Hand-over after my visit to the customer, a specialist maker of grounds-care machines that sells through dealers.

They want a remote-controlled tracked slope mower. Road and dyke crews now send people with brushcutters onto banks where nobody can stand safely. Volume is 300 a year, at a works cost below 4,500 euros.

**Work**
- It must stand and mow on slopes of 50 degrees, in any heading, with the operator up to 150 m away.
- 1,500 m² an hour on straight runs, at no more than 4 km/h.
- Cutting height set from the remote control, from 40 mm or lower to 130 mm or higher.
- Blade tips no faster than 96.5 m/s, the limit in mower standards.
- Propulsion rated at 2,000 W in total. Any electrics run on 24 V, as the dealers' chargers do.

**Size**
- Within 1,100 mm long, 1,050 wide and 600 high, for their trailers.
- At most 200 kg, for the loading ramps.

**Given engine**
- The dealers stock and service one petrol engine: 4.5 kW at 3,200 rpm, 24 V starter, 325 mm high above its base with the starter handle.
- Its vertical shaft is 25 mm, with an 8 x 7 key and an M10 end thread. The base takes three M10 bolts on a 203 mm circle.

**Rough use**
- It lives outdoors, gets rinsed with a hose, and works in mud and stones.
- Now and then it will end up on its back. The engine must not carry the weight then.
- Crews winch it out forwards by two points, 1,000 N each.
- One button on the machine must stop cutter and tracks.

**Dealers**
- Batteries, tracks and drive motors must be changed with hand tools, with the engine left in.

The maker has a general metalworking shop for sheet, tube, machining, welding and paint. Its regular suppliers cover castings, forgings, plastic and rubber parts, plating, heat treatment, electronics and standard components.

## Design

**Design decisions**

**1. What 50 degrees asks**
I size everything for the full 200 kg. Along the slope that weighs 200 x 9.81 x sin 50° = 1,503 N. With the deck at its highest, I estimate the centre of mass 253 mm above the ground and 82 mm behind the crankshaft. To stand nose up, the tracks must touch the ground 253 x tan 50° = 302 mm behind it, which is 384 mm behind the crankshaft. That leaves no margin, so I ask for 55 degrees: 253 x tan 55° + 82 = 443 mm.

Tracks grow by whole links. With 33 the rear idlers would stand at 370 mm. The centre of mass would then lie only 64 mm behind the crankshaft, but the mower would still tip at just over 50 with the deck up. With 35 they would stand at 439 mm. I take 36, which put them at 472 mm.

**2. The deck lies between the tracks**
A deck in front would take about 550 of the 1,100 mm allowed. The 550 left for the tracks is too short, since standing nose up and nose down takes 2 x 302 = 604 mm of ground contact. Between the tracks, the widths add up as follows:
- cutter 550, deck 566
- side walls 612 apart inside
- two tracks, each 130 wide
- 916 over the idler bolts

**3. The engine rides on the deck**
With the engine fixed to the frame, the cutter drive would have to follow 120 mm of deck travel, which a V-belt cannot do. On the deck, the crankshaft carries the cutter directly. The price is a lifted mass of about 42 kg.

**4. Cut width between two limits**
At 3.24 km/h, 1,500 m² an hour needs 463 mm. At 3,200 rpm, 96.5 m/s allows 576 mm. I take 550, which leaves 87 mm for overlap and gives π x 0.55 x 3,200/60 = 92 m/s. Two swing blades give way to stones. They are 42CrMo4, hardened to 44 HRC.

**5. Electric tracks, fed by the engine**
Hydrostatic drive would need pressure hoses to a moving deck, and would stand still without the engine. I use two bought 24 V, 1,000 W gearmotors with spring brakes.
- Speed: 3,000 rpm through 40:1 is 75 rpm. Twelve teeth at 60 mm pitch move 720 mm a turn, so 3.24 km/h.
- Torque: the cord runs at a radius of 114.6 mm. The slope asks 1,503 x 0.1146 / 2 = 86 N m of each sprocket, against 105 rated. One track alone would need 172, against a peak of 200.
- Support: the gearbox nose reaches through the wall, so the sprocket's middle lies only 19 mm beyond it. Two ribs carry the pull down to the track beam.
- Supply: a belt drives a 28 V, 55 A alternator at 112/71 = 1.58 times engine speed. A full-speed climb at 200 kg takes 1,503 N x 0.9 m/s = 1.35 kW, or 56 A at 24 V before losses. Two 20 Ah batteries bridge that.

**6. A level lift**
Four equal arms, 213 mm long, keep the deck level without slides that mud would jam. A front crank tube and two rear bell cranks are coupled by tie rods. Cutting height runs from 30 to 150 mm.

The deck's 412 N on a 204 mm reach makes 84 N m. On a 108 mm lever that is about 780 N. Nose down on 50 degrees at the lowest cut it grows to about 960 N, on a lever of 90 mm. Two self-locking actuators of 1,500 N share it. One would be strong enough, but it would twist the crank tube and let the far side hang about 2 mm lower. The deck swings 91 mm forward over its whole way down.

**7. Tracks that dealers can change**
The tracks are bought rubber with steel cores. Idlers and rollers are cast iron, each on two sealed 6204 bearings. Idler bolts sit in slots with 30 mm of travel inward for levering a track on, and 15 outward. Eye screws set the tension, so there is no spring. The rear idlers should stay at 443 mm or further out, because sliding them in shortens the footing of decision 1.

**8. A frame without tooling**
At 300 a year, a press tool at a guessed 60,000 euros would add 200 euros to each first-year machine. Walls, beams, deck, box and covers are therefore laser-cut, folded S235, 2 to 4 mm thick. Knees and gussets brace the walls against side load.

The tow eyes pull on a 30 x 30 x 2 cross tube, 51 mm from its supports. At the section drilled for the eye, that is 1,000 x 51 / 1,080 mm³ = 47 MPa. Sleeves keep their bolts from crushing the tube.

**9. Lying on its back**
Two arched rails of the same tube take half the weight each. At mid-span, 981 N x 828 / 4 gives 203 N m, or about 110 MPa against a yield of 235. The rails bend by 981 x 828³ / (48 x 210,000 x 27,900) = 2 mm. At the highest cut the engine's starter handle stands 546 mm high. A crown at 523 mm would leave it 23 mm outside the guard, so the crown is 563 mm high: less the handle's 546, 2 of bending and 2 that the arch has dropped there, 13 mm stay clear.

**10. One box for the electrics**
Batteries, switchgear and board stand in a closed steel box at the rear, with filtered vents and floor drains. The sealed motor controllers are screwed to the outside of its front wall. The antenna sits outside on the lid, since steel would screen it.

The stop button has two contacts. One cuts the contactor's coil and all relays, so the track brakes close and the ignition is earthed. The controller reads the other. Leads to engine and alternator hang in loops for the deck's travel. Glands seal their holes, and the board's plugs are keyed.

**Making**
- Sheet and plate: laser-cut, folded where needed, welded in jigs, then powder coated. Actuator forks, battery strap, clamp strip and hub washers are zinc plated instead, and the blades are blackened. Holes that must line up are drilled or reamed after welding.
- Actuator lugs and lift levers: S355.
- Tubes: sawn. The guard rails are rolled, then mitred.
- Idlers and rollers: sand-cast with 3° draft, bored through in one chucking so that both bearing seats line up.
- Hubs, pulleys and half axles: turned C45; hubs and pulleys are broached for their keys.
- Sprockets: laser-cut from 12 mm C45 plate, with drilled bolt holes.
- Rear flap and battery pads: cut from EPDM sheet.
- Bought: engine, alternator, gearmotors, actuators, tracks, batteries, switches, bearings and fasteners.

**Assembly and service**
1. Weld and coat chassis, deck, cranks and guard.
2. Screw the electrics into and onto the box.
3. Fit the wheel units with their tension screws, then gearmotors, hubs and sprockets.
4. Build the deck aside with engine, alternator, belt, cutter, flaps and cranks.
5. Lower the chassis over it, push in the pivots, and fit tie rods and actuators.
6. Lever on the tracks and tension them.
7. Shim and bolt on the guard. Add batteries, cover, lid and front plate.

For service, the batteries come out under the lid. A drive motor comes off by four M6 screws once the top cover is away. It draws back 8.5 mm, which leaves 2.5 mm to the fuel tank, and lifts out.

**Check against the brief**
- 50 degrees: to be tested. With the deck at its highest, the estimated tipping angles are 57 nose up, nose down and sideways; lowering the deck raises all three. They have to be worked out again with the weight of the cutter brake below. Grip, which must reach tan 50° = 1.19, and engine lubrication at that angle are also open. If the engine maker allows less tilt, the customer must be asked for another engine.
- Output: met, 1,780 m² an hour without overlap against 1,500, at 3.24 km/h against 4.
- Cutting height: met, 30 to 150 mm against 40 to 130.
- Tip speed: 92 m/s at 3,200 rpm. Not shown without load: the engine must stay below 3,350 rpm to keep to 96.5.
- Propulsion and supply: met, 2 x 1,000 W at 24 V. Long climbs drain the batteries; how fast has to be worked out.
- Size: met, 1,039 x 916 x 563 mm against 1,100 x 1,050 x 600. The length grows to 1,065 with the deck at its lowest.
- Mass: estimated at 155 kg, to be weighed.
- Engine: met, its 203 mm bolt circle, 25 mm shaft, key and end thread fit.
- On its back: met when lying still on firm ground, where the starter handle stays 13 mm clear at the highest cut. A roll onto soft soil is to be tested; if the rails sink in further than that, the crown must rise. The guard is no certified roll-over structure.
- Winching: met for the cross tube, 47 MPa, or 141 with a notch factor of 3, against 235 yield.
- Stop button: it closes the track brakes, but their torque isn't specified yet; to hold on 50 degrees, each needs at least 86 / 40 = 2.2 N m at its motor. Missed for the cutter, which only runs down with the engine; how long that takes is to be tested. It needs a brake that closes when the button cuts the power, sized to stop the blades in the time mower standards allow; this adds cost and weight to the deck. Pulley and blade hub fill the end of the crankshaft, so room for the brake is still to be found.
- Radio at 150 m, rinsing, mud and thrown stones: to be tested. The fan filters are only IP54; against a hose they must be changed for IPX5 or shielded.
- Dealer service: met by the layout; times to be tested.
- Cost: not costed; to be done against 4,500 euros before release. Folded sheet without press tools, the direct cutter drive and bought drives serve it.

The model that follows has no cutter brake yet. We can't release the mower for production until it has one.

design.py (build123d, millimetres) builds the pieces and their assembly, and ends with product, the parts list, where each made piece names the folder of its shop programs. Its other words: bodies: what moves as one, the first standing still; joins: how the copies of a body hold; joints: a tree, each at 0 in the pose drawn; loops: pins that close a linkage; couples: gears, screws, belts and cables; rolls: how it runs on the floor; cables: drawn only; order: each copy with the way it comes from, and how far; show: about six seconds of the product at work; along: threaded on before the wire is fixed; yearly: how many are made in a year; spec: the ratings, loads, sizes and flows of such a product; drives: what moves each axis. Part 1 of 4:

FILE: design.py
"""Remote-controlled tracked slope mower. The origin lies on the floor under the crankshaft; +y is the rear."""
import math
from collections import defaultdict

from build123d import *


SIDES = (1, -1)
X, Y, Z = Vector(1, 0, 0), Vector(0, 1, 0), Vector(0, 0, 1)
UP = (Align.CENTER, Align.CENTER, Align.MIN)
DOWN = (Align.CENTER, Align.CENTER, Align.MAX)
CLEAR = {3: 3.4, 4: 4.5, 5: 5.5, 6: 6.6, 8: 9, 10: 11}  # clearance holes, ISO 273
PITCH = {3: 0.5, 4: 0.7, 5: 0.8, 6: 1, 8: 1.25, 10: 1.5}
HEXAGON = {4: (7, 2.8, 3.2, 5), 6: (10, 4, 5.2, 7), 8: (13, 5.3, 6.8, 9.2), 10: (16, 6.4, 8.4, 11.4)}  # flats, head, nut, lock nut
TUBE, TUBE_WALL, TUBE_R = 30, 2, 3  # square tube of guard and cross members
THIN, PLATE, TAPPED_T = 2, 6, 8  # covers; lugs and cranks; plates that are tapped M8
SHIM, CLINCH_HOLE = 2, 8.75  # washers between weldments, picked 0 to 4 thick to suit; hole for a clinch nut M6

# Chassis
WALL_T, WALL_X, WALL_TOP, FRONT_Y = 4, 310, 360, -416
WALL_IN = WALL_X - WALL_T
WALL_FLANGE, WALL_FOOT, FOOT_FROM = 26, 58, -235
SIDE_TUBE_W, SIDE_TUBE_H, SIDE_TUBE_END = 20, 80, 26
SIDE_TUBE_IN = WALL_IN - SIDE_TUBE_W
SIDE_TUBE_FROM, SIDE_TUBE_SLANT = FRONT_Y + 15.2, 18
SIDE_TUBE_HOLES, SIDE_TUBE_HOLE = [(-158, 340), (-186, 316)], 18
NOTCH_Y, NOTCH_Z, LOBE_Y, LOBE_Z = -203, 208, -322, 156
GUSSET_Y, GUSSET_H, RIB_OFF, RIB_H, RIB_W, RIB_TOE = -152, 70, 62, 186, 42, 105
KNEE_W, KNEE_TOE, FRONT_KNEE_Y, HAUNCH_Z = 100, 7, -389, 400  # the cross members are braced to the sides
EYE_X, EYE_Z, EYE_SHANK = 235, 338, 55
GUARD_BOLT = (-374, 342)
EYE_SLEEVE_D, EYE_SLEEVE_L, BOLT_SLEEVE_D, SLEEVE_WALL = 16, 33, 14, 2.5  # welded in where a bolt squeezes a tube

# Running gear
TRACK_X, TRACK_W, TRACK_T, CORD, LUG_H, LINKS, TRACK_PITCH = 390, 130, 16, 6, 15, 36, 60
GUIDE_GAP, GUIDE_H, BAND_H = 37, 21, 6  # the wheels run on a raised band between the guide teeth
POCKET_L, POCKET_W, POCKET_DEEP, POCKET_LEAN = 36, 16, 17, 15  # in that band
RECESS, TREAD = (23, 37), CORD + BAND_H  # outside each pocket; from the cord to the band's face
TRACK_PHASE = 22  # from the start of the upper run to the first pocket
IDLER_R, ROLLER_R, RIM_W, RIM_T, WEB_T, WHEEL_HUB_R, WHEEL_HUB_W, DRAFT = 59, 49, 34, 6, 5, 30, 52, 3
AXLE_Z = LUG_H + TRACK_T + BAND_H + IDLER_R
FRONT_IDLER, REAR_IDLER = (-312, AXLE_Z), (472, AXLE_Z)  # so far back that the mower stands nose up on 50 degrees with a margin
ROLLERS = [(y, AXLE_Z - IDLER_R + ROLLER_R) for y in (-50, 212)]
AXLE_D, BEARING_D, BEARING_W, SPACER_D, SPACER_L = 20, 47, 14, 25, 21  # bearing 6204-2RS
CIRCLIP_D, CIRCLIP_T = 49.5, 1.75  # groove DIN 472
AXLE_COLLAR, AXLE_SEAT, AXLE_BORE, BEAM_PLAY = 20.5, 19, 10.5, 1
SEAT_END = SPACER_L / 2 + BEARING_W
BEAM_T, BEAM_IN, BEAM_TOP, BEAM_FROM, BEAM_TO, CHEEK_R = 4, 2 * (SEAT_END + AXLE_COLLAR) + BEAM_PLAY, 140, -290, 435, 34
BEAM_W = BEAM_IN + 2 * BEAM_T
BEAM_WINDOWS, BEAM_WINDOW_L = (104, 318), 84  # mud falls through
SLOT_OUT, SLOT_IN, TENSION_REACH, TENSION_L, TENSION_EYE, NUT_WINDOW = 15, 30, 70, 100, 12, (48, 36)
TENSION_Y = (FRONT_IDLER[0] + TENSION_REACH, REAR_IDLER[0] - TENSION_REACH)
SPROCKET, TEETH, SPROCKET_T, TOOTH_H, TOOTH_ROOT, TOOTH_TIP = (104, 300), 12, 12, 16, 28, 21
SPROCKET_R = round(TEETH * TRACK_PITCH / 2 / math.pi - TREAD, 1)
HUB_D, HUB_L, HUB_FLANGE_D, HUB_FLANGE_T, HUB_PCD, HUB_WASHER_D = 45, 56, 92, 12, 68, 40
SHAFT_D, KEY_W, KEY_H, KEY_SEAT, KEYWAY = 25, 8, 7, 4, 3.3  # key DIN 6885 on gearmotors and crankshaft
HUB_X = TRACK_X - SPROCKET_T / 2 - HUB_FLANGE_T
GEARBOX_PCD, GEARBOX_NOSE, GEARBOX_FLANGE, GEARBOX_END = 108, 86, 96, 260
MOTOR_PCD, MOTOR_EAR, MOTOR_PILOT, MOTOR_STUB, MOTOR_END, BRAKE_L, MOTOR_BOX = 132, 8, 70, 8, 152, 30, (232, 64, 32)

# Lift
PIVOT_Y, PIVOT_Z, PIVOT_D = (-345, 0), 310, 16
ARM_REACH, ARM_DROP, ARM_X = 195, 85, 274
CRANK_TUBE_D, CRANK_TUBE_WALL, CRANK_END, CRANK_HUB_L = 25, 4, 282.5, 25
BUSH_D, BUSH_L, ARM_BUSH_D, PIN_D, SHOULDER_L, WASHER_T = 18, 12, 12, 10, 12, 1.6
LEVER_TOP, TIE_EYE, TIE_OFF = (-6, 110), (-4, 74), 7.6  # half a rod end's ball and a washer
TIE_X, TIE_D, TIE_THREAD, TIE_SHORT = ARM_X - TIE_OFF, 8, 25, 24  # the rod stops this far from each eye
LEVER_X = TIE_X - TIE_OFF - PLATE
TIE_L = PIVOT_Y[1] - PIVOT_Y[0] - 2 * TIE_SHORT
ACTUATOR_X, ANCHOR_Y, ACTUATOR_Z, ACTUATOR_ROD, ACTUATOR_MOTOR_OFF = 281.5, -65, PIVOT_Z + LEVER_TOP[1], 22, 38
ROD_PIN_Y = PIVOT_Y[0] + LEVER_TOP[0]
FORK_T, FORK_GAP, FORK_W, FORK_PLAY, PIVOT_SLEEVE_D = 5, 26, 36, 0.3, 16
FORK_BACK, PIVOT_SLEEVE_L = WALL_X - FORK_PLAY - ACTUATOR_X, TAPPED_T + 2 * FORK_PLAY
CUT_LOW, CUT_NOW, CUT_HIGH = 30, 125, 150

# Deck and cutter
DECK_T, DECK_X, DECK_TOP, SKIRT_Z, DECK_REAR = 3, 283, 196, 113, 302
NOSE_Y, NOSE_L, NOSE_ANGLE = -393, 25, 36
DECK_UNDER, LUG_X = DECK_TOP - DECK_T, ARM_X - 1.5 - SHIM - WASHER_T - PLATE
FLAP_ROD, FLAP_ROD_D, FLAPS, FLAP_PITCH, FLAP_GAP, FLAP_DROP, FLAP_CURL = (-393, 163), 8, 6, 92.5, 4.5, 67, 290
FLAP_ROD_L, FLAP_THREAD = 2 * (DECK_X + 14), 18
REAR_FLAP_T, REAR_FLAP_H, STRIP_T, STRIP_H, STRIP_Z, STRIP_BOLTS = 4, 47, 3, 24, 135, (-250, -90, 90, 250)
ENGINE_PCD, ENGINE_SPIGOT, CRANK_NOSE = 203, 66, 51
ALTERNATOR_Y, ALTERNATOR_EAR, ALTERNATOR_STUD, ALTERNATOR_SHAFT, SMALL_KEY, SMALL_KEY_SEAT = 225, 76, 52, 17, 5, 3
PULLEY_D, SMALL_PULLEY_D, PULLEY_W, PULLEY_Z, GROOVE_DEEP = 112, 71, 20, 170, 12
BELT_W, BELT_H, BELT_OVER, BELT_ANGLE = 13, 8, 3.3, 34  # V-belt section A in the ISO 4183 groove for pulleys up to 118
SLIDE_IN, SLIDE_OUT, EAR_T, JACK_EYE, JACK_L, JACK_Y = 19, 25, 12, 9, 65, 267  # the alternator slides in to fit the belt, and eye screws draw it out
PAN_X, PAN_FROM, PAN_TO, PAN_Z, PAN_FLANGE, PAN_BOLTS = 66, -68, 295, 157, 24, [(80, 70), (80, 160)]
HOOD_X, HOOD_H, HOOD_L, HOOD_FOOT, HOOD_BOLT, HOOD_GLAND = 94, 145, 110, 24, (108, 35), (20, 118)
CLEAT_AT, CLEAT_H, CLEAT_PITCH, CLEAT_EARS = (120, 108), 10, 8, 19
CUT_D, BLADE_T, BLADE_W, BLADE_PIVOT, BLADE_PIN, BEVEL, BEVEL_L = 550, 4, 50, 170, 16, 28, 65
BAR_T, BAR_Z, BAR_BOLT, BLADE_HUB_D, BLADE_FLANGE_D, BLADE_FLANGE_T = 8, CUT_NOW + BLADE_T + 0.5, 31, 42, 86, 10

# Guard and front plate
RAIL_X, RAIL_FRONT, RAIL_REAR, RAIL_END_Z, RAIL_RISE = 330, -414.5, 443.5, 531, 32
RAIL_MID, RAIL_HALF = (RAIL_FRONT + RAIL_REAR) / 2, (RAIL_REAR - RAIL_FRONT) / 2
RAIL_R = round((RAIL_HALF**2 + RAIL_RISE**2) / (2 * RAIL_RISE), -1)  # of its top face
RAIL_TURN = math.degrees(math.asin(RAIL_HALF / RAIL_R))
RAIL_AXIS_Z = RAIL_END_Z - RAIL_R * math.cos(math.radians(RAIL_TURN))
MITRE = round(45 - RAIL_TURN / 2)
FRONT_POST_Z, REAR_POST_Z, BUFFER_Z, TAB_T = 325, 335, 380, 3
BAR_D, CROSS_BAR_Y = 22, (-230, 241)
RIVET_NUT_HOLE = 9  # for a blind rivet nut M6
PLATE_T, PLATE_TOP, PLATE_BOTTOM, PLATE_FLANGE, PLATE_SCREW_Z = 3, 490, 324, 18, (476, 388)

# Covers and electrics box
COVER_X, COVER_FRONT, COVER_REAR, COVER_TOP, COVER_LIP = 303, 48, 324, 428, 15
COVER_SKIRT, COVER_SKIRT_Z, COVER_WINDOW, COVER_SCREW = (130, 280), 366, (180, 390), (240, 392)
COVER_NOTCH_X, COVER_NOTCH_Y, COVER_POST, COVER_POST_D = 178, 183, (293, 60), 14
NAME_PLATE_Y, NAME_PLATE_W, NAME_PLATE_H, NAME_PLATE_EDGE = 254, 284, 106, 10
KNOB = (221, 349)
BOX_X, BOX_FRONT, BOX_REAR, BOX_FLOOR = 280, 330, 490, 232
LID_RIDGE, LID_TOP, LID_SLOPE, LID_LIP = 413, COVER_TOP + THIN, 45, 15
LID_PLAY, LID_HEM_Z, LID_SCREW, SEAL_W, SEAL_T, SEAL_GAP = 2, 318, (200, 330), 10, 3, 2
LID_X, LID_FRONT, LID_REAR = BOX_X + LID_PLAY + THIN, BOX_FRONT - LID_PLAY - THIN, BOX_REAR + THIN + 0.3
BOX_TOP, BOX_REAR_TOP, FLOOR = LID_TOP - THIN - SEAL_GAP, 348.5, BOX_FLOOR + THIN
STOP_AT, METER_AT, KEY_AT, START_AT = (-92, 69), (-125, 28), (60, 60), (140, 60)  # across, and down the slope
PANEL_HOLE, METER_HOLE = 22.3, (62, 28)  # IEC 60947 panel hole
ANTENNA_AT, ANTENNA_STUD, CHARGE_AT = (0, 82), 12, (-42, 62)  # outside the steel box
FAN_AT, FAN_HOLES, FILTER_SIZE, FILTER_H, DRAINS = (392, 282), 71.5, 92, 12, [(268, 370), (268, 476)]
DRIVER_GLAND_AT, GLAND_AT, GLAND_HOLE, GLAND_WAYS = (240, 330), (253, 385), 32.3, 3.7
BATTERY_SIZE, BATTERY_AT, TRAY_H, TRAY_PLAY = (181, 77, 167), (90.9, 377), 20, 0.8
STRAP_X, STRAP_Y, STRAP_W, STRAP_T, STRAP_BOLT, PAD_L, PAD_T, PAD_SQUEEZE = 185.5, BATTERY_AT[1], 30, 3, 201, 60, 15, 2  # the pads hold the strap above the poles and their lugs
DRIVER_AT, DRIVER_EARS, DRIVER_GLAND = (155, 330), 68, (34, 66)
BOARD_AT, BOARD_SIZE, BOARD_T, BOARD_CORNER, BOARD_LIFT = (0, 452), (160, 64), 1.6, 2, 18
BOARD_HOLES = [(x, y) for x in (-76, 0, 76) for y in (-27, 27)]
FLOOR_UNITS = {"Distribution block": ((-235, 420), (0, 50)), "Contactor": ((140, 452), (33, 0)), "Main breaker": ((229, 399), (0, 29)), "Control breaker": ((220, 468), (22, 0)),
               "Fuse box": ((-147, 455), (56, 0))}  # middle, screw


def polar(r, angle):
    return r * math.cos(math.radians(angle)), r * math.sin(math.radians(angle))


def at(point, z_dir=Z, x_dir=None):
    """A place with its z along z_dir."""
    z_dir = Vector(z_dir).normalized()
    return Location(Plane(Vector(point), x_dir or (Y if abs(z_dir.X) > 0.99 else X - z_dir * z_dir.X), z_dir))


def outline(*corners, on=Plane.XY):
    """A polygon; a corner (u, v, radius) is rounded."""
    with BuildSketch() as sketch:
        with BuildLine():
            Polyline(*[c[:2] for c in corners], close=True)
        make_face()
        for u, v, radius in (c for c in corners if len(c) > 2):
            fillet(sketch.vertices().sort_by_distance((u, v, 0))[0], radius)
    face = sketch.sketch.face()
    return on * (face if face.normal_at().Z > 0 else -face)


def both_sides(*corners):
    """The corners of a right half, followed by their mirror images."""
    return [*corners, *[(-c[0], *c[1:]) for c in reversed(corners) if c[0]]]


def beside(points, gap, closed=False):
    """The line that runs gap to the left of the given one."""
    points, moved = [Vector(p[:2]) for p in points], []
    for k, p in enumerate(points):
        runs = [p - points[k - 1]] * (closed or k > 0) + [points[(k + 1) % len(points)] - p] * (closed or k < len(points) - 1)
        a, b = (Z.cross(run).normalized() for run in (runs[0], runs[-1]))
        moved.append(tuple(p + (a + b) * (gap / (1 + a.dot(b))))[:2])
    return moved


def folded(points, t, on=Plane.XY):
    """The section of a bent sheet that lies left of the line through points; the inside radius is t."""
    right, left = list(points), beside(points, t)
    for k in range(1, len(points) - 1):
        a, b, c = (Vector(p) for p in points[k - 1:k + 2])
        turns_left = (b - a).cross(c - b).Z > 0
        right[k], left[k] = (*right[k], 2 * t if turns_left else t), (*left[k], t if turns_left else 2 * t)
    return outline(*right, *reversed(left), on=on)


def link_outline(*eyes, on=Plane.XY):
    """A chain of round eyes (u, v, radius), each joined to the next by its two tangents."""
    with BuildSketch() as sketch:
        for (u0, v0, r0), (u1, v1, r1) in zip(eyes, eyes[1:]):
            way, spread = math.degrees(math.atan2(v1 - v0, u1 - u0)), math.degrees(math.acos((r0 - r1) / math.hypot(u1 - u0, v1 - v0)))
            a, b, c, d = (Vector(u, v) + Vector(polar(r, way + turn)) for u, v, r, turn in ((u0, v0, r0, -spread), (u1, v1, r1, -spread), (u1, v1, r1, spread), (u0, v0, r0, spread)))
            with BuildLine():
                Line(a, b)
                ThreePointArc(b, Vector(u1, v1) + Vector(polar(r1, way)), c)
                Line(c, d)
                ThreePointArc(d, Vector(u0, v0) - Vector(polar(r0, way)), a)
            make_face()
    return on * sketch.sketch


def holes(spots, d, on=Plane.XY):
    with BuildSketch() as sketch:
        with Locations(*spots):
            Circle(d / 2)
    return on * sketch.sketch


def tube_section(w=TUBE, h=TUBE, on=Plane.XY):
    with BuildSketch() as sketch:
        RectangleRounded(w, h, TUBE_R)
        RectangleRounded(w - 2 * TUBE_WALL, h - 2 * TUBE_WALL, TUBE_R - TUBE_WALL, mode=Mode.SUBTRACT)
    return on * sketch.sketch


def mirrored(spots):
    return [(s * u, v) for s in SIDES for u, v in spots]


def ring(bore, outside, height):
    with BuildPart() as part:
        Cylinder(outside / 2, height, align=UP)
        Cylinder(bore / 2, height, align=UP, mode=Mode.SUBTRACT)
    return part.part


# ---------------------------------------------------------------- chassis
def make_side_wall(side=1):
    """Its inner face lies on x = 0. The top flange turns in over the motor, the foot turns out onto the track beam."""
    tube_z, relief = WALL_TOP - SIDE_TUBE_H, WALL_TOP - 2.5 * WALL_T
    notch_r = (tube_z - NOTCH_Z) / 2 - 1
    with BuildPart() as wall:
        extrude(outline((FRONT_Y, WALL_TOP), (FRONT_Y + SIDE_TUBE_H * math.tan(math.radians(SIDE_TUBE_SLANT)), tube_z, 10), (NOTCH_Y, tube_z, notch_r), (NOTCH_Y, NOTCH_Z, notch_r), (LOBE_Y, NOTCH_Z, 12), (LOBE_Y, LOBE_Z, 12),
                        (FOOT_FROM, LOBE_Z), (FOOT_FROM, BEAM_TOP + 2 * WALL_T), (BEAM_TO, BEAM_TOP + 2 * WALL_T), (BEAM_TO, LOBE_Z),
                        (BOX_FRONT + TUBE + 5, BOX_FLOOR - TUBE - 8, 8), (BOX_FRONT + TUBE + 5, BOX_FLOOR + 8, 8), (BOX_FRONT, BOX_FLOOR + 50), (BOX_FRONT, WALL_TOP - 2 * WALL_T),
                        (SIDE_TUBE_END + 5, WALL_TOP - 2 * WALL_T), (SIDE_TUBE_END + 5, relief, 2), (SIDE_TUBE_END, relief, 2), (SIDE_TUBE_END, WALL_TOP), on=Plane.YZ), WALL_T)
        top = folded([(WALL_T, WALL_TOP - 3 * WALL_T), (WALL_T, WALL_TOP), (WALL_T - WALL_FLANGE, WALL_TOP)], WALL_T, Plane.XZ.offset(-BOX_FRONT))
        extrude(top, BOX_FRONT - SIDE_TUBE_END - 5)
        foot = folded([(0, LOBE_Z), (0, BEAM_TOP), (WALL_FOOT, BEAM_TOP)], WALL_T, Plane.XZ.offset(-BEAM_TO))
        extrude(foot, BEAM_TO - FOOT_FROM)
        with BuildSketch(Plane.YZ):
            with Locations(*[(y, PIVOT_Z) for y in PIVOT_Y]):
                Circle(PIVOT_D / 2 + 0.15)
            with Locations(GUARD_BOLT):
                Circle(CLEAR[8] / 2)
            with Locations(SPROCKET):
                Circle(GEARBOX_NOSE / 2 + 0.2)
                with PolarLocations(GEARBOX_PCD / 2, 4, 45):
                    Circle(CLEAR[8] / 2)
        extrude(amount=WALL_T, mode=Mode.SUBTRACT)
        extrude(holes([(COVER_POST[0] - WALL_IN, COVER_POST[1])], CLEAR[6], Plane.XY.offset(WALL_TOP)), -WALL_T, mode=Mode.SUBTRACT)
        if side < 0:
            mirror(about=Plane.YZ, mode=Mode.REPLACE)
    return wall.part


def make_right_wall():
    return make_side_wall(-1)


SIDE_TUBE_DRILLED = [((y, PIVOT_Z), PIVOT_D + 0.2) for y in PIVOT_Y] + [(GUARD_BOLT, BOLT_SLEEVE_D + 0.2)] + [(spot, SIDE_TUBE_HOLE) for spot in SIDE_TUBE_HOLES]
SIDE_TUBE_Z = WALL_TOP - SIDE_TUBE_H / 2
SIDE_TUBE_MOUTH = Vector(0, *polar(1, 180 + SIDE_TUBE_SLANT))


def make_side_tube():
    with BuildPart() as tube:
        extrude(tube_section(SIDE_TUBE_W, SIDE_TUBE_H, Plane.XZ.offset(-SIDE_TUBE_END)), SIDE_TUBE_END - FRONT_Y)
        split(bisect_by=Plane((0, SIDE_TUBE_FROM, 0), X, -SIDE_TUBE_MOUTH))
        for (y, z), d in SIDE_TUBE_DRILLED:
            extrude(holes([(y, z - SIDE_TUBE_Z)], d, Plane.YZ), SIDE_TUBE_W, both=True, mode=Mode.SUBTRACT)
    return tube.part


def make_tube_cap():
    with BuildPart() as cap:
        with BuildSketch():
            RectangleRounded(SIDE_TUBE_W, round(SIDE_TUBE_H / math.cos(math.radians(SIDE_TUBE_SLANT))), TUBE_R)
        extrude(amount=THIN)
    return cap.part


def make_eye_sleeve():
    return ring(EYE_SLEEVE_D - 2 * SLEEVE_WALL, EYE_SLEEVE_D, EYE_SLEEVE_L)


def make_bolt_sleeve():
    return ring(BOLT_SLEEVE_D - 2 * SLEEVE_WALL, BOLT_SLEEVE_D, SIDE_TUBE_W)


def make_front_member():
    with BuildPart() as tube:
        extrude(tube_section(on=Plane.YZ), SIDE_TUBE_IN, both=True)
        for d, way in ((CLEAR[10], 1), (EYE_SLEEVE_D + 0.2, -1)):
            extrude(holes(mirrored([(EYE_X, 0)]), d, Plane.XZ), way * TUBE, mode=Mode.SUBTRACT)
    return tube.part


def make_rear_member():
    with BuildPart() as tube:
        extrude(tube_section(on=Plane.YZ), WALL_IN, both=True)
    return tube.part


def knee(height):
    """Hangs in the corner under a cross member."""
    with BuildPart() as part:
        extrude(outline((0, 0), (KNEE_W, 0), (KNEE_W, -KNEE_TOE), (KNEE_TOE, -height), (0, -height)), WALL_T / 2, both=True)
    return part.part


def make_front_knee():
    return knee(EYE_Z - TUBE / 2 - WALL_TOP + SIDE_TUBE_H)


def make_rear_knee():
    return knee(BOX_FLOOR - TUBE - BEAM_TOP - 2 * WALL_T)


def make_track_beam():
    """A channel over the wheels; its cheeks run on to the slots of the idlers, and have windows in which the tension nuts turn."""
    front, rear, half = FRONT_IDLER[0] - SLOT_OUT, REAR_IDLER[0] + SLOT_OUT, BEAM_W / 2
    with BuildPart() as beam:
        extrude(folded([(half, AXLE_Z), (half, BEAM_TOP), (-half, BEAM_TOP), (-half, AXLE_Z)], BEAM_T, Plane.XZ.offset(-BEAM_TO)), BEAM_TO - BEAM_FROM)
        with BuildSketch(Plane.YZ.offset(-half), Plane.YZ.offset(half - BEAM_T)):
            with Locations(((front + rear) / 2, AXLE_Z)):
                SlotCenterToCenter(rear - front, 2 * CHEEK_R)
        extrude(amount=BEAM_T)
        with BuildSketch(Plane.YZ):
            with Locations((front + (SLOT_OUT + SLOT_IN) / 2, AXLE_Z), (rear - (SLOT_OUT + SLOT_IN) / 2, AXLE_Z)):
                SlotCenterToCenter(SLOT_OUT + SLOT_IN, AXLE_BORE)
            with Locations(*ROLLERS):
                Circle(AXLE_BORE / 2)
            with Locations(*[(y, AXLE_Z) for y in TENSION_Y]):
                RectangleRounded(*NUT_WINDOW, 6)
        extrude(amount=half, both=True, mode=Mode.SUBTRACT)
        with BuildSketch(Plane.XY.offset(BEAM_TOP)):  # the wheels look through
            with Locations((0, FRONT_IDLER[0] + SLOT_IN), (0, REAR_IDLER[0] - SLOT_IN)):
                RectangleRounded(RIM_W + 8, 100, 6)
            with Locations(*[(0, y) for y, _ in ROLLERS]):
                RectangleRounded(RIM_W + 8, 64, 6)
            with Locations(*[(0, y) for y in BEAM_WINDOWS]):
                RectangleRounded(RIM_W + 8, BEAM_WINDOW_L, 15)
        extrude(amount=-BEAM_T, mode=Mode.SUBTRACT)
    return beam.part


def brace(*upper):
    """Stands in the corner of wall and foot; its toe steps down onto the track beam."""
    step = WALL_FOOT - WALL_T + 2
    with BuildPart() as part:
        extrude(outline((7, 0), (step, 0), (step, -WALL_T), (RIB_TOE, -WALL_T), (RIB_TOE, 3), (RIB_W, RIB_W, 20), *upper, (0, upper[-1][1]), (0, 7)), WALL_T / 2, both=True)
    return part.part


def make_gusset():
    return brace((8, GUSSET_H))


def make_rib():
    """Two of these carry the track's pull from the gearmotor down to the beam."""
    return brace((RIB_W, RIB_H - 50, 20), (8, RIB_H))


def make_tension_lug():
    """Pushed through a window of the cheek, whose outer face is x = 0, up to its shoulders; the tension screw swings into its fork."""
    half, tip = NUT_WINDOW[1] / 2 - 0.2, TENSION_EYE / 2 + 10
    with BuildPart() as lug:
        side = [(-12, half + 6, 3), (-BEAM_T, half + 6), (-BEAM_T, half), (tip, half, 5)]
        extrude(outline(*side, *[(c[0], -c[1], *c[2:]) for c in reversed(side)]), TAPPED_T / 2, both=True)
        with BuildSketch():
            with Locations((tip, 0)):
                SlotCenterToCenter(2 * tip - TENSION_EYE, AXLE_BORE)
        extrude(amount=TAPPED_T, both=True, mode=Mode.SUBTRACT)
    return lug.part


def make_actuator_lug():
    with BuildPart() as lug:
        extrude(link_outline((0, 0, 17), (0, WALL_TOP - ACTUATOR_Z - 12, 22)), TAPPED_T / 2, both=True)
        Hole(PIVOT_SLEEVE_D / 2)
    return lug.part


def make_cover_lug():
    foot = WALL_TOP - COVER_SCREW[1]
    with BuildPart() as lug:
        extrude(outline(*both_sides((15, foot), (10, 10, 6))), PLATE / 2, both=True)
        Hole(6 / 2)  # M6
    return lug.part


# ---------------------------------------------------------------- electrics box and covers
FLOOR_SCREWS = [(x + k * dx, y + k * dy) for (x, y), (dx, dy) in FLOOR_UNITS.values() for k in SIDES]
BOARD_SCREWS = [(BOARD_AT[0] + x, BOARD_AT[1] + y) for x, y in BOARD_HOLES]
DRIVER_SCREWS = mirrored([(DRIVER_AT[0], DRIVER_AT[1] + k * DRIVER_EARS) for k in SIDES])
BOX_GLANDS = mirrored([DRIVER_GLAND_AT, GLAND_AT])
FAN_SCREWS = [(FAN_AT[0] + i * FAN_HOLES / 2, FAN_AT[1] + k * FAN_HOLES / 2) for i in SIDES for k in SIDES]
STUB_BOLT = (RAIL_REAR - TUBE / 2, REAR_POST_Z + TUBE / 2)
NAME_SCREWS = [(i * (NAME_PLATE_W / 2 - NAME_PLATE_EDGE), k * (NAME_PLATE_H / 2 - NAME_PLATE_EDGE)) for i in SIDES for k in SIDES]
PANEL = Plane((0, LID_RIDGE, LID_TOP), (-1, 0, 0), (0, *polar(1, 90 - LID_SLOPE)))


def on_panel(spot, lift=0):
    return PANEL.location * Pos(-spot[0], -spot[1], lift)


def make_box():
    """Front wall, floor and rear wall in one; the front wall's wings reach out to the side walls."""
    with BuildPart() as box:
        extrude(folded([(BOX_FRONT, BOX_TOP), (BOX_FRONT, BOX_FLOOR), (BOX_REAR, BOX_FLOOR), (BOX_REAR, BOX_REAR_TOP)], THIN, Plane.YZ), BOX_X, both=True)
        extrude(outline(*both_sides((WALL_IN, BOX_FLOOR + 10), (WALL_IN, WALL_TOP), (BOX_X, HAUNCH_Z)), on=Plane.XZ.offset(-BOX_FRONT)), -THIN)
        for spots, d in ((BOX_GLANDS, GLAND_HOLE), (DRIVER_SCREWS, CLEAR[4])):
            extrude(holes(spots, d, Plane.XZ.offset(-BOX_FRONT)), -THIN, mode=Mode.SUBTRACT)
        for spots, d in ((FLOOR_SCREWS, CLEAR[4]), (BOARD_SCREWS, 4.2), (mirrored([(STRAP_BOLT, STRAP_Y)]), CLEAR[6]), (mirrored(DRAINS), 6)):
            extrude(holes(spots, d, Plane.XY.offset(BOX_FLOOR)), THIN, mode=Mode.SUBTRACT)
        extrude(holes(mirrored([LID_SCREW]), CLINCH_HOLE, Plane.XZ.offset(-BOX_REAR)), THIN, mode=Mode.SUBTRACT)
    return box.part


def make_box_end():
    """With a grille of arcs for the fan."""
    front, rear = BOX_FRONT + THIN, BOX_REAR - THIN
    ridge = LID_RIDGE - (THIN + SEAL_GAP) * math.tan(math.radians(LID_SLOPE / 2))
    with BuildPart() as end:
        extrude(outline((front, FLOOR, THIN + 0.2), (rear, FLOOR, THIN + 0.2), (rear, BOX_TOP - (rear - ridge)), (ridge, BOX_TOP), (front, BOX_TOP), on=Plane.YZ), THIN / 2, both=True)
        with BuildSketch(Plane.YZ):
            with Locations(FAN_AT):
                for radius in (16, 25, 34):
                    for start in range(0, 360, 90):
                        gap = math.degrees(4.5 / radius)
                        SlotArc(CenterArc((0, 0), radius, start + gap, 90 - 2 * gap, mode=Mode.PRIVATE), 5)
            with Locations(*FAN_SCREWS):
                Circle(CLEAR[4] / 2)
            with Locations(STUB_BOLT):
                SlotCenterToCenter(6, CLEAR[8])  # the guard finds its own length
        extrude(amount=THIN, both=True, mode=Mode.SUBTRACT)
    return end.part


def make_knob_tab():
    back = BOX_FRONT + THIN - KNOB[1]
    with BuildPart() as tab:
        extrude(outline((-20, back), (20, back), (20, 12, 10), (-20, 12, 10)), -TAPPED_T)
        Hole(8 / 2)  # M8
    return tab.part


def make_lid():
    """The panel slopes to the rear. Its lips and hem hang over the box all round; two knobs and two screws press it on its seal."""
    knee, relief = LID_TOP - (LID_REAR - LID_RIDGE) * math.tan(math.radians(LID_SLOPE)), 1.5 * THIN
    slope_l, mitre = math.hypot(LID_REAR - LID_RIDGE, LID_TOP - knee), Vector(0, *polar(1, -LID_SLOPE / 2))
    ridge = Vector(0, LID_RIDGE, LID_TOP)
    with BuildPart() as lid:
        extrude(folded([(LID_REAR, LID_HEM_Z), (LID_REAR, knee), (LID_RIDGE, LID_TOP), (LID_FRONT, LID_TOP), (LID_FRONT, LID_TOP - LID_LIP)], THIN, Plane.YZ), LID_X - 2 * THIN - 1, both=True)
        for way, length, side in ((-Y, LID_RIDGE - LID_FRONT - 3 * THIN, -1), (-PANEL.y_dir, slope_l - 4 * THIN, 1)):
            with BuildPart():
                section = Plane(ridge + way * relief, -side * X, way)
                for s in SIDES:
                    extrude(folded([(s * LID_X, -LID_LIP), (s * LID_X, 0), (s * (LID_X - 4 * THIN), 0)][::s], THIN, section), length - relief)
                split(bisect_by=Plane(ridge, X, mitre * side).offset(0.6))
        extrude(holes(mirrored([KNOB]), 10, Plane.XY.offset(LID_TOP)), -THIN, mode=Mode.SUBTRACT)
        extrude(holes(mirrored([LID_SCREW]), 7, Plane.XZ.offset(-LID_REAR)), THIN, mode=Mode.SUBTRACT)
        with Locations(*[on_panel(spot) for spot in (STOP_AT, KEY_AT, START_AT, CHARGE_AT)]):
            Cylinder(PANEL_HOLE / 2, 3 * THIN, mode=Mode.SUBTRACT)
        with Locations(on_panel(ANTENNA_AT)):
            Cylinder(12.3 / 2, 3 * THIN, mode=Mode.SUBTRACT)
        with Locations(on_panel(METER_AT)):
            Box(METER_HOLE[0] + 0.4, METER_HOLE[1] + 0.4, 3 * THIN, mode=Mode.SUBTRACT)
    return lid.part


def make_lid_seal():
    """Stuck under the lid, all round; the edges of the box press a third into it."""
    under = beside([(LID_RIDGE + LID_TOP - BOX_FLOOR, BOX_FLOOR), (LID_RIDGE, LID_TOP), (LID_FRONT, LID_TOP)], THIN)
    with BuildPart() as seal:
        extrude(folded(under, SEAL_T, Plane.YZ), BOX_X, both=True)
        with BuildSketch():
            with Locations((0, (BOX_FRONT + BOX_REAR) / 2 - 0.25)):
                Rectangle(2 * BOX_X, BOX_REAR - BOX_FRONT - 0.5)
                Rectangle(2 * (BOX_X - SEAL_W), BOX_REAR - BOX_FRONT - 0.5 - 2 * SEAL_W, mode=Mode.SUBTRACT)
        extrude(amount=LID_TOP, mode=Mode.INTERSECT)
    return seal.part


def make_top_cover():
    """Notched round the engine; it ends in front of the lid, so that its rain runs off outside the box."""
    front, rear, lip_x = COVER_FRONT + 2 * THIN, COVER_REAR - 2 * THIN, COVER_X - 42
    with BuildPart() as cover:
        extrude(outline(*both_sides((COVER_NOTCH_X, COVER_NOTCH_Y, 32), (COVER_NOTCH_X, front), (COVER_X, front), (COVER_X, rear, 36)), on=Plane.XY.offset(COVER_TOP)), -THIN)
        extrude(folded([(COVER_REAR, COVER_TOP - COVER_LIP), (COVER_REAR, COVER_TOP), (rear - THIN, COVER_TOP)], THIN, Plane.YZ), lip_x, both=True)
        for x in (COVER_NOTCH_X, -COVER_X):
            lip = folded([(front + THIN, COVER_TOP), (COVER_FRONT, COVER_TOP), (COVER_FRONT, COVER_TOP - COVER_LIP)], THIN, Plane.YZ.offset(x))
            extrude(lip, COVER_X - COVER_NOTCH_X)
        for s in SIDES:
            first, last = COVER_SKIRT
            with Locations((s * COVER_X, (first + last) / 2, COVER_TOP)):
                Box(6 * THIN, last - first + 2 * THIN, 3 * THIN, mode=Mode.SUBTRACT)  # relief
            skirt = [(s * COVER_X, COVER_SKIRT_Z), (s * COVER_X, COVER_TOP), (s * (COVER_X - 4 * THIN), COVER_TOP)]
            extrude(folded(skirt[::s], THIN, Plane.XZ.offset(-last)), last - first)
        with BuildSketch(Plane.YZ):
            with Locations(COVER_WINDOW):
                SlotOverall(60, 26)
            with Locations(COVER_SCREW):
                Circle(8 / 2)
        extrude(amount=COVER_X, both=True, mode=Mode.SUBTRACT)
        for spots, d in ((mirrored([COVER_POST]), CLEAR[6]), ([(x, NAME_PLATE_Y + y) for x, y in NAME_SCREWS], CLEAR[4])):
            extrude(holes(spots, d, Plane.XY.offset(COVER_TOP)), -THIN, mode=Mode.SUBTRACT)
    return cover.part


def make_name_plate():
    with BuildPart() as plate:
        with BuildSketch():
            RectangleRounded(NAME_PLATE_W, NAME_PLATE_H, 10)
        extrude(amount=THIN)
        with Locations(*NAME_SCREWS):
            Hole(CLEAR[4] / 2)
    return plate.part


COVER_POST_L, TAPPED = COVER_TOP - THIN - WALL_TOP, {6: (16, 20), 8: (22, 27), 10: (24, 30)}  # depth of thread and of drill


def tapped_ends(d, length, m):
    """A bar along z with a tapped hole in each end."""
    thread, drilled = TAPPED[m]
    core = (m - PITCH[m]) / 2
    hole = [(m / 2, 0), (m / 2, thread), (core, thread), (core, drilled), (0, drilled + 0.36 * core)]
    with BuildPart() as bar:
        revolve(outline(*reversed(hole), (d / 2 - 0.5, 0), (d / 2, 0.5), (d / 2, length - 0.5), (d / 2 - 0.5, length), *[(r, length - z) for r, z in hole], on=Plane.XZ), Axis.Z)
    return bar.part


def make_cover_post():
    return tapped_ends(COVER_POST_D, COVER_POST_L, 6)


STRAP_H = THIN + BATTERY_SIZE[2] + PAD_T - PAD_SQUEEZE + STRAP_T


def make_battery_tray():
    half_x, half_y = BATTERY_AT[0] + BATTERY_SIZE[0] / 2 + TRAY_PLAY + THIN, BATTERY_SIZE[1] / 2 + TRAY_PLAY + THIN
    with BuildPart() as tray:
        extrude(folded(both_sides((-half_y, TRAY_H), (-half_y, 0)), THIN, Plane.YZ), half_x - 3 * THIN, both=True)
        extrude(folded(both_sides((-half_x, TRAY_H), (-half_x, 0)), THIN, Plane.XZ), half_y - 3 * THIN, both=True)
        with GridLocations(2 * BATTERY_AT[0], 0, 2, 1):
            Hole(10 / 2)  # plug welds
    return tray.part


def make_battery_strap():
    with BuildPart() as strap:
        extrude(folded(both_sides((STRAP_BOLT + 7.5, STRAP_T), (STRAP_X + STRAP_T, STRAP_T), (STRAP_X + STRAP_T, STRAP_H)), STRAP_T, Plane.XZ), STRAP_W / 2, both=True)
        extrude(holes(mirrored([(STRAP_BOLT, 0)]), CLEAR[6]), STRAP_T, mode=Mode.SUBTRACT)
    return strap.part


def make_battery_pad():
    with BuildPart() as pad:
        with BuildSketch():
            RectangleRounded(PAD_L, STRAP_W, 2)
        extrude(amount=-PAD_T)
    return pad.part


def make_control_board():
    with BuildPart() as board:
        with BuildSketch():
            RectangleRounded(*BOARD_SIZE, BOARD_CORNER)
            with Locations(*BOARD_HOLES):
                Circle(3.2 / 2, mode=Mode.SUBTRACT)
        extrude(amount=BOARD_T)
    return board.part


# ---------------------------------------------------------------- guard and front plate
def make_rail():
    """Rolled to an arch about the x axis, with its crown at the origin, and mitred to the posts."""
    end_z = RAIL_END_Z - RAIL_AXIS_Z - RAIL_R
    with BuildPart() as rail:
        with BuildLine(Plane.YZ) as path:
            CenterArc((0, -RAIL_R), RAIL_R - TUBE / 2, 90 - RAIL_TURN - 0.1, 2 * RAIL_TURN + 0.2)
        sweep(tube_section(on=Plane(path.line @ 0, X, path.line % 0)), path.line)
        for s in SIDES:
            split(bisect_by=Plane((0, s * RAIL_HALF, end_z), X, (0, -s * math.sin(math.radians(MITRE)), math.cos(math.radians(MITRE)))))
    return rail.part


def post(foot, hole_heights):
    """Its outer face looks to -y; the origin is the middle of its foot."""
    with BuildPart() as part:
        extrude(tube_section(), RAIL_END_Z - foot)
        split(bisect_by=Plane((0, -TUBE / 2, RAIL_END_Z - foot), X, (0, -math.sin(math.radians(MITRE)), -math.cos(math.radians(MITRE)))))
        for z, face in hole_heights:
            with Locations(at((0, face * TUBE / 2, z - foot), Y)):
                Cylinder(RIVET_NUT_HOLE / 2, 2 * TUBE_WALL + 2, mode=Mode.SUBTRACT)
    return part.part


def make_front_post():
    return post(FRONT_POST_Z, [(z, -1) for z in PLATE_SCREW_Z])


def make_rear_post():
    return post(REAR_POST_Z, [(BUFFER_Z, 1)])


RAIL_IN = RAIL_X - TUBE / 2
STUB_L = RAIL_IN - BOX_X - SHIM - TAPPED_T


def make_stub():
    with BuildPart() as stub:
        extrude(tube_section(on=Plane.YZ), STUB_L / 2, both=True)
    return stub.part


def make_stub_plate():
    with BuildPart() as plate:
        with BuildSketch():
            RectangleRounded(TUBE + 10, TUBE + 10, 5)
        extrude(amount=TAPPED_T / 2, both=True)
        Hole(8 / 2)  # M8
    return plate.part


def make_post_tab():
    with BuildPart() as tab:
        extrude(outline((-34, -16, 2), (13, -16, 6), (13, 16, 6), (-34, 16, 2)), TAB_T / 2, both=True)
        Hole(CLEAR[8] / 2)
    return tab.part


def make_cross_bar():
    return ring(BAR_D - 2 * TUBE_WALL, BAR_D, 2 * RAIL_IN)


PLATE_SCREWS = mirrored([(RAIL_X, z) for z in PLATE_SCREW_Z])
PLATE_SINK = (10, 13.5)  # hole and countersink for ISO 10642 M6


def make_front_plate():
    """Its back lies on y = 0; the top flange turns in between the posts."""
    half, flange, relief = RAIL_X + TUBE / 2, RAIL_IN - 6, PLATE_TOP - 2.5 * PLATE_T
    with BuildPart() as plate:
        extrude(outline(*both_sides((half, PLATE_BOTTOM, 12), (half, PLATE_TOP, 12), (flange + 4, PLATE_TOP), (flange + 4, relief), (flange, relief), (flange, PLATE_TOP - 2 * PLATE_T)), on=Plane.XZ), PLATE_T)
        extrude(folded([(PLATE_FLANGE - PLATE_T, PLATE_TOP), (-PLATE_T, PLATE_TOP), (-PLATE_T, relief)], PLATE_T, Plane.YZ), flange, both=True)
        extrude(holes(mirrored([(EYE_X, EYE_Z)]), 14, Plane.XZ), PLATE_T, mode=Mode.SUBTRACT)
        with Locations(*[at((x, -PLATE_T, z), -Y) for x, z in PLATE_SCREWS]):
            CounterSinkHole(PLATE_SINK[0] / 2, PLATE_SINK[1] / 2, PLATE_T, 90)
    return plate.part


# ---------------------------------------------------------------- running gear
def wheel_section(radius):
    """Half the section of a cast wheel, from the hub's face to the rim: (r, z) above the middle plane."""
    lean = math.tan(math.radians(DRAFT))
    return [(WHEEL_HUB_R, WHEEL_HUB_W / 2), (WHEEL_HUB_R + lean * (WHEEL_HUB_W - WEB_T) / 2, WEB_T / 2, 3), (radius - RIM_T - lean * (RIM_W - WEB_T) / 2, WEB_T / 2, 3), (radius - RIM_T, RIM_W / 2), (radius - 1.5, RIM_W / 2), (radius, RIM_W / 2 - 1.5)]


def wheel(radius):
    """Bored through in one chucking; a bearing goes in from each side, up to a circlip."""
    half, seat, top, inner = wheel_section(radius), BEARING_D / 2 - 0.005, WHEEL_HUB_W / 2, SPACER_L / 2
    half = [(seat, inner - CIRCLIP_T), (CIRCLIP_D / 2, inner - CIRCLIP_T), (CIRCLIP_D / 2, inner + 0.1), (seat, inner + 0.1), (seat, top - 0.8), (seat + 0.8, top), *half]
    with BuildPart() as part:
        revolve(outline(*half, *[(c[0], -c[1], *c[2:]) for c in reversed(half)], on=Plane.XZ), Axis.Z)
    return part.part


def make_idler():
    return wheel(IDLER_R)


def make_roller():
    return wheel(ROLLER_R)


AXLE_FIT = AXLE_D + 0.01  # k6


def make_axle():
    """One from each side of a wheel. Its shoulder lies on z = 0 against the bearing, and its end centres the spacer."""
    seat, collar, bore = AXLE_FIT / 2, SPACER_D / 2, AXLE_BORE / 2
    with BuildPart() as axle:
        revolve(outline((bore, -AXLE_SEAT), (seat - 1, -AXLE_SEAT), (seat, 1 - AXLE_SEAT), (seat, 0), (collar, 0), (collar, AXLE_COLLAR - 1), (collar - 1, AXLE_COLLAR),
                        (bore + 1, AXLE_COLLAR), (bore, AXLE_COLLAR - 1), on=Plane.XZ), Axis.Z)
    return axle.part


def make_hub_washer():
    return ring(CLEAR[10], HUB_WASHER_D, PLATE)


def make_wheel_spacer():
    return ring(SPACER_D - 2 * TUBE_WALL, SPACER_D, SPACER_L)


def make_sprocket():
    """The first tooth points along +x."""
    root, tip = SPROCKET_R - 2, SPROCKET_R + TOOTH_H
    with BuildPart() as sprocket:
        with BuildSketch():
            Circle(SPROCKET_R - 0.05)
            with PolarLocations(0, TEETH):
                add(outline((root, -TOOTH_ROOT / 2), (tip, -TOOTH_TIP / 2, 4), (tip, TOOTH_TIP / 2, 4), (root, TOOTH_ROOT / 2)))
            Circle(HUB_D / 2 + 0.15, mode=Mode.SUBTRACT)
            with PolarLocations(HUB_PCD / 2, 4, 45):
                Circle(CLEAR[10] / 2, mode=Mode.SUBTRACT)
            with PolarLocations(70, 8):
                Circle(22, mode=Mode.SUBTRACT)
        extrude(amount=SPROCKET_T / 2, both=True)
    return sprocket.part


def keyed_hub(section, bore=SHAFT_D, key=KEY_W, deep=KEYWAY, tapped=()):
    """A turned hub from its outer section (r, z), with an H7 bore and a DIN 6885 keyway toward +x."""
    top = section[-1][1]
    with BuildPart() as hub:
        revolve(outline((bore / 2, 0.5), (bore / 2 + 0.5, 0), *section, (bore / 2 + 0.5, top), (bore / 2, top - 0.5), on=Plane.XZ), Axis.Z)
        Box(bore / 2 + deep, key, top, align=(Align.MIN, Align.CENTER, Align.MIN), mode=Mode.SUBTRACT)
        if tapped:
            with Locations(*tapped):
                Hole(10 / 2)  # M10
    return hub.part


HUB_SECTION = [(HUB_FLANGE_D / 2 - 0.5, 0), (HUB_FLANGE_D / 2, 0.5), (HUB_FLANGE_D / 2, HUB_FLANGE_T - 0.5), (HUB_FLANGE_D / 2 - 0.5, HUB_FLANGE_T), (HUB_D / 2, HUB_FLANGE_T), (HUB_D / 2, HUB_L - 1), (HUB_D / 2 - 1, HUB_L)]
HUB_BOLTS = [polar(HUB_PCD / 2, 45 + 90 * k) for k in range(4)]


def make_sprocket_hub():
    return keyed_hub(HUB_SECTION, tapped=HUB_BOLTS)


def track_path():
    """The cord line, from the front idler up to the sprocket and round: for each wheel its middle, the cord's radius, and the normals where the cord meets and leaves it."""
    wheels = [(Vector(FRONT_IDLER), IDLER_R + TREAD), (Vector(SPROCKET), SPROCKET_R + TREAD), (Vector(REAR_IDLER), IDLER_R + TREAD)]
    normals = [math.degrees(math.atan2((b - a).Y, (b - a).X) + math.acos((r - q) / (b - a).length)) for (a, r), (b, q) in zip(wheels, wheels[1:] + wheels[:1])]
    return [(middle, r, normals[k - 1], normals[k - 1] - (normals[k - 1] - normals[k]) % 360) for k, (middle, r) in enumerate(wheels)]


def track_stations(count):
    """Points and normals at even steps along the cord."""
    path, legs = track_path(), []
    for (a, r, _, leave), (b, q, meet, onward) in zip(path, path[1:] + path[:1]):
        start, end = a + Vector(polar(r, leave)), b + Vector(polar(q, meet))
        legs.append(((end - start).length, lambda f, start=start, end=end, n=leave: (start + (end - start) * f, n)))
        legs.append((q * math.radians(meet - onward), lambda f, b=b, q=q, m=meet, o=onward: (b + Vector(polar(q, m + (o - m) * f)), m + (o - m) * f)))
    total, stations = sum(length for length, _ in legs), []
    for k in range(count):
        run = (TRACK_PHASE + k * total / count) % total
        for length, spot in legs:
            if run <= length:
                stations.append(spot(run / length))
                break
            run -= length
    return stations

def track_loop(out):
    with BuildSketch() as loop:
        with BuildLine():
            path = track_path()
            for (a, r, meet, leave), (b, q, onward, _) in zip(path, path[1:] + path[:1]):
                ThreePointArc(*[a + Vector(polar(r + out, n)) for n in (meet, (meet + leave) / 2, leave)])
                Line(a + Vector(polar(r + out, leave)), b + Vector(polar(q + out, onward)))
        make_face()
    return Plane.YZ * loop.sketch


def track_core():
    """What stands on one steel core: two ribbed lugs outside, two guide teeth inside; z = 0 is the cord."""
    face = TRACK_T - CORD
    lug = [(16, -6), (22, -7), (23, -20), (32, -20), (33, -4), (46, 7), (60.5, 10), (60.5, 20), (44, 19), (27, 8), (16, 6)]
    with BuildPart() as core:
        loft([outline(*beside(lug, -4, closed=True), on=Plane.XY.offset(face - 5)), outline(*lug, on=Plane.XY.offset(face + LUG_H))], ruled=True)
        with Locations(*[(x, 0, face + LUG_H) for x in (20, 27.5, 35, 42, 48.5, 55)]):
            Box(2, 60, 3, mode=Mode.SUBTRACT)
        near = GUIDE_GAP / 2
        loft([outline((near, -12), (near + 19, -12), (near + 19, 12), (near, 12), on=Plane.XY.offset(-CORD + 1)),
              outline((near + 2, -5), (near + 10, -5), (near + 10, 5), (near + 2, 5), on=Plane.XY.offset(-CORD - GUIDE_H))], ruled=True)
        mirror(about=Plane.YZ)
    return core.part


def track_pocket():
    """The room for a sprocket tooth, and the recess above it, in whose skin a cross is sunk; the mould's seam runs across."""
    floor, lean = TRACK_T - CORD - 3.5, math.tan(math.radians(POCKET_LEAN))
    with BuildPart() as pocket:
        extrude(outline(*both_sides((POCKET_L / 2 + 3 * lean, -TREAD - 3), (POCKET_L / 2 - POCKET_DEEP * lean, POCKET_DEEP - TREAD)), on=Plane.YZ), POCKET_W / 2, both=True)
        with Locations((0, 0, floor)):
            Box(*RECESS, 5, align=UP)
        with Locations((0, 0, TRACK_T - CORD - 0.8)):
            Box(TRACK_W + 2, 1.2, 2, align=UP)
        extrude(outline(*both_sides((0, -3), (8, -13), (2, 0), (8, 13), (0, 3)), on=Plane.XY.offset(floor)), -1)
    return pocket.part


def make_track():
    places = [at((0, p.X, p.Y), (0, *polar(1, n)), X) for p, n in track_stations(2 * LINKS)]
    core, pocket = track_core(), track_pocket()
    with BuildPart() as track:
        extrude(track_loop(TRACK_T - CORD) - track_loop(-CORD), TRACK_W / 2, both=True)
        extrude(track_loop(0) - track_loop(-TREAD), GUIDE_GAP / 2 + 3, both=True)
        with Locations(*places[0::2]):
            add(pocket, mode=Mode.SUBTRACT)
        with Locations(*places[1::2]):
            add(core)
        if track.part.bounding_box().min.Z < -0.01:
            split(bisect_by=Plane.XY)
    return track.part


GEARBOX_BOLTS, MOTOR_SCREWS = ([polar(d / 2, 45 + 90 * k) for k in range(4)] for d in (GEARBOX_PCD, MOTOR_PCD))
MOTOR_FACE = GEARBOX_END - WALL_IN


def motor_flange(z, hole):
    """Round, with four ears."""
    with BuildPart() as flange:
        with Locations((0, 0, z)):
            Cylinder(58, MOTOR_EAR, align=UP)
        for x, y in MOTOR_SCREWS:
            extrude(link_outline((0.75 * x, 0.75 * y, 12), (x, y, 8), on=Plane.XY.offset(z)), MOTOR_EAR)
        extrude(holes(MOTOR_SCREWS, hole, Plane.XY.offset(z)), MOTOR_EAR, mode=Mode.SUBTRACT)
    return flange.part


def make_gearmotor_case():
    """A two-stage planetary gearbox of size 90, 111 long. Its flange's face lies on z = 0; the second stage and the output bearings reach through the wall."""
    nose, r = HUB_X - WALL_IN - 1, GEARBOX_NOSE / 2
    with BuildPart() as case:
        add(motor_flange(MOTOR_FACE, 6))
        revolve(outline((0, MOTOR_FACE), (44, MOTOR_FACE), (44, 0), (r, 0), (r, 10), (r - 1, 11), (r - 1, nose - 7), (r - 2, nose - 6), (26, nose - 6), (25, nose), (15.2, nose), (15.2, 0), (0, 0), on=Plane.XZ), Axis.Z)
        with BuildSketch():
            RectangleRounded(GEARBOX_FLANGE, GEARBOX_FLANGE, 10)
        extrude(amount=-14)
        extrude(holes(GEARBOX_BOLTS, 8), -14, mode=Mode.SUBTRACT)
        with Locations((0, 0, MOTOR_FACE)):
            Cylinder(MOTOR_PILOT / 2 + 0.03, 4, align=UP, mode=Mode.SUBTRACT)
            Cylinder(10, MOTOR_STUB + 1, align=UP, mode=Mode.SUBTRACT)
    return case.part


def make_brake_motor():
    """With its four screws out, it draws off the gearbox and lifts out beside the fuel tank; the engine stays in."""
    end = MOTOR_END - WALL_IN
    back, front = end + BRAKE_L, MOTOR_FACE - MOTOR_EAR
    with BuildPart() as motor:
        revolve(outline((0, end), (47, end, 4), (48, back), (58, back, 3), (58, back + 7), (55, back + 8), (55, MOTOR_FACE), (MOTOR_PILOT / 2, MOTOR_FACE), (MOTOR_PILOT / 2, MOTOR_FACE + 2), (MOTOR_PILOT / 2 - 1, MOTOR_FACE + 3),
                        (9.5, MOTOR_FACE + 3), (9.5, MOTOR_FACE + MOTOR_STUB), (0, MOTOR_FACE + MOTOR_STUB), on=Plane.XZ), Axis.Z)
        add(motor_flange(front, CLEAR[6]))
        with Locations((0, 0, back + 10)):
            with PolarLocations(55, 18):
                Box(5, 3, front - back - 12, align=UP)  # cooling ribs
        with Locations((-MOTOR_BOX[1] + 3, 0, MOTOR_BOX[0] - WALL_IN)):
            Box(22, 2 * MOTOR_BOX[2] - 24, 34)  # terminal box
            with Locations(at((-3, 0, 0), Y)):
                Cylinder(9, 2 * MOTOR_BOX[2])  # cable gland and blank plug
        with Locations((-58, 0, end + BRAKE_L / 2)):
            Box(28, 14, 4)  # this lever frees the brake for towing
    return motor.part


HUB_KEY_L, HUB_KEY_Z = 50, HUB_X - WALL_IN + HUB_L / 2 - 1
MOTOR_SHAFT_END = HUB_X - WALL_IN + HUB_L - 1


def key_seat(d, z, length, width=KEY_W, deep=KEY_SEAT):
    with BuildPart() as seat:
        with BuildSketch(Plane((d / 2 - deep, 0, z), Z, X)):
            SlotOverall(length, width)
        extrude(amount=deep + 1)
    return seat.part


def make_gearmotor_shaft():
    with BuildPart() as shaft:
        revolve(outline((0, 0.5), (15, 0.5), (15, HUB_X - WALL_IN), (SHAFT_D / 2 - 0.01, HUB_X - WALL_IN), (SHAFT_D / 2 - 0.01, MOTOR_SHAFT_END - 1), (SHAFT_D / 2 - 1, MOTOR_SHAFT_END),
                        (5, MOTOR_SHAFT_END), (5, MOTOR_SHAFT_END - 24), (0, MOTOR_SHAFT_END - 24), on=Plane.XZ), Axis.Z)
        add(key_seat(SHAFT_D, HUB_KEY_Z, HUB_KEY_L), mode=Mode.SUBTRACT)
    return shaft.part


def make_eye_screw(m, length, eye):
    """DIN 444: the eye lies round z, the shank points along +x."""
    with BuildPart() as screw:
        Cylinder({8: 18, 10: 20}[m] / 2, eye)
        with Locations(at((0.7 * m, 0, 0), X)):
            Cylinder(m / 2, length - 0.7 * m, align=UP)
        Hole(m / 2 + 0.1)
    return screw.part


# ---------------------------------------------------------------- lift
ARM_END, CRANK_EYE = (ARM_REACH, -ARM_DROP), CRANK_TUBE_D / 2 + 8


def crank_plate(chains, bores):
    """A plate with its pivot at the origin, where the crank's tube is welded in."""
    with BuildPart() as plate:
        for eyes in chains:
            extrude(link_outline((0, 0, CRANK_EYE), *eyes), PLATE / 2, both=True)
        for spot, d in (((0, 0), CRANK_TUBE_D + 0.3), *bores):
            with Locations(spot):
                Hole(d / 2)
    return plate.part


def make_lift_arm():
    return crank_plate([[(*ARM_END, 16)]], [(ARM_END, ARM_BUSH_D)])


def make_lift_lever():
    return crank_plate([[(*LEVER_TOP, 15)]], [(LEVER_TOP, PIN_D + 0.2), (TIE_EYE, 8.2)])


def make_bell_crank():
    """Its arm is bent to pass under the track motor."""
    return crank_plate([[(*TIE_EYE, 13)], [(52, -78, 15), (125, -88, 12), (*ARM_END, 15)]], [(ARM_END, ARM_BUSH_D), (TIE_EYE, 8.2)])


def crank_tube(length, seat):
    with BuildPart() as tube:
        Cylinder(CRANK_TUBE_D / 2, length)
        Hole(CRANK_TUBE_D / 2 - CRANK_TUBE_WALL)
        with Locations(at((0, 0, length / 2)), at((0, 0, -length / 2), -Z)):
            Cylinder(BUSH_D / 2, seat, align=DOWN, mode=Mode.SUBTRACT)
    return tube.part


BUSH_SEAT = BUSH_L + 3


def make_crank_tube():
    return crank_tube(2 * CRANK_END, BUSH_SEAT)


def make_crank_hub():
    return crank_tube(CRANK_HUB_L, BUSH_SEAT)


def make_crank_shaft():
    return tapped_ends(PIVOT_D, 2 * WALL_X, 8)


def threaded_rod(d, length):
    with BuildPart() as rod:
        Cylinder(d / 2, length, align=UP)
        chamfer(rod.edges().filter_by(GeomType.CIRCLE), 0.5)
    return rod.part


def make_tie_rod():
    return threaded_rod(TIE_D, TIE_L)


def make_actuator_fork():
    """Its legs take the actuator's rear eye at the origin; its back, toward +x, is clamped to the sleeve that turns in the lug."""
    half = FORK_GAP / 2 + FORK_T
    with BuildPart() as fork:
        extrude(folded([(-12, -half), (FORK_BACK, -half), (FORK_BACK, half), (-12, half)], FORK_T, Plane.XZ), FORK_W / 2, both=True)
        fillet(fork.edges().filter_by(Axis.Z).group_by(Axis.X)[0], 12)
        Hole(6.2 / 2)
        with Locations(at((FORK_BACK, 0, 0), X)):
            Cylinder(PIN_D / 2 + 0.1, FORK_T, align=DOWN, mode=Mode.SUBTRACT)
    return fork.part


def make_pivot_sleeve():
    with BuildPart() as sleeve:
        add(ring(PIVOT_SLEEVE_D - 2 * SLEEVE_WALL, PIVOT_SLEEVE_D - 0.1, PIVOT_SLEEVE_L))
        chamfer(sleeve.edges().group_by(Axis.Z)[-1].sort_by(SortBy.LENGTH)[-1], 0.3)
    return sleeve.part


ACTUATOR_NOW = ANCHOR_Y - ROD_PIN_Y  # pin to pin
GEAR_FROM, GEAR_TO, TUBE_TO, CAN_TO = 22, 48, 138, 108
OUTLET, OUTLET_WAY = Vector(-58, 20, 21), Vector(-0.5, 0.5, -0.7)  # where and how the lead leaves the gear case
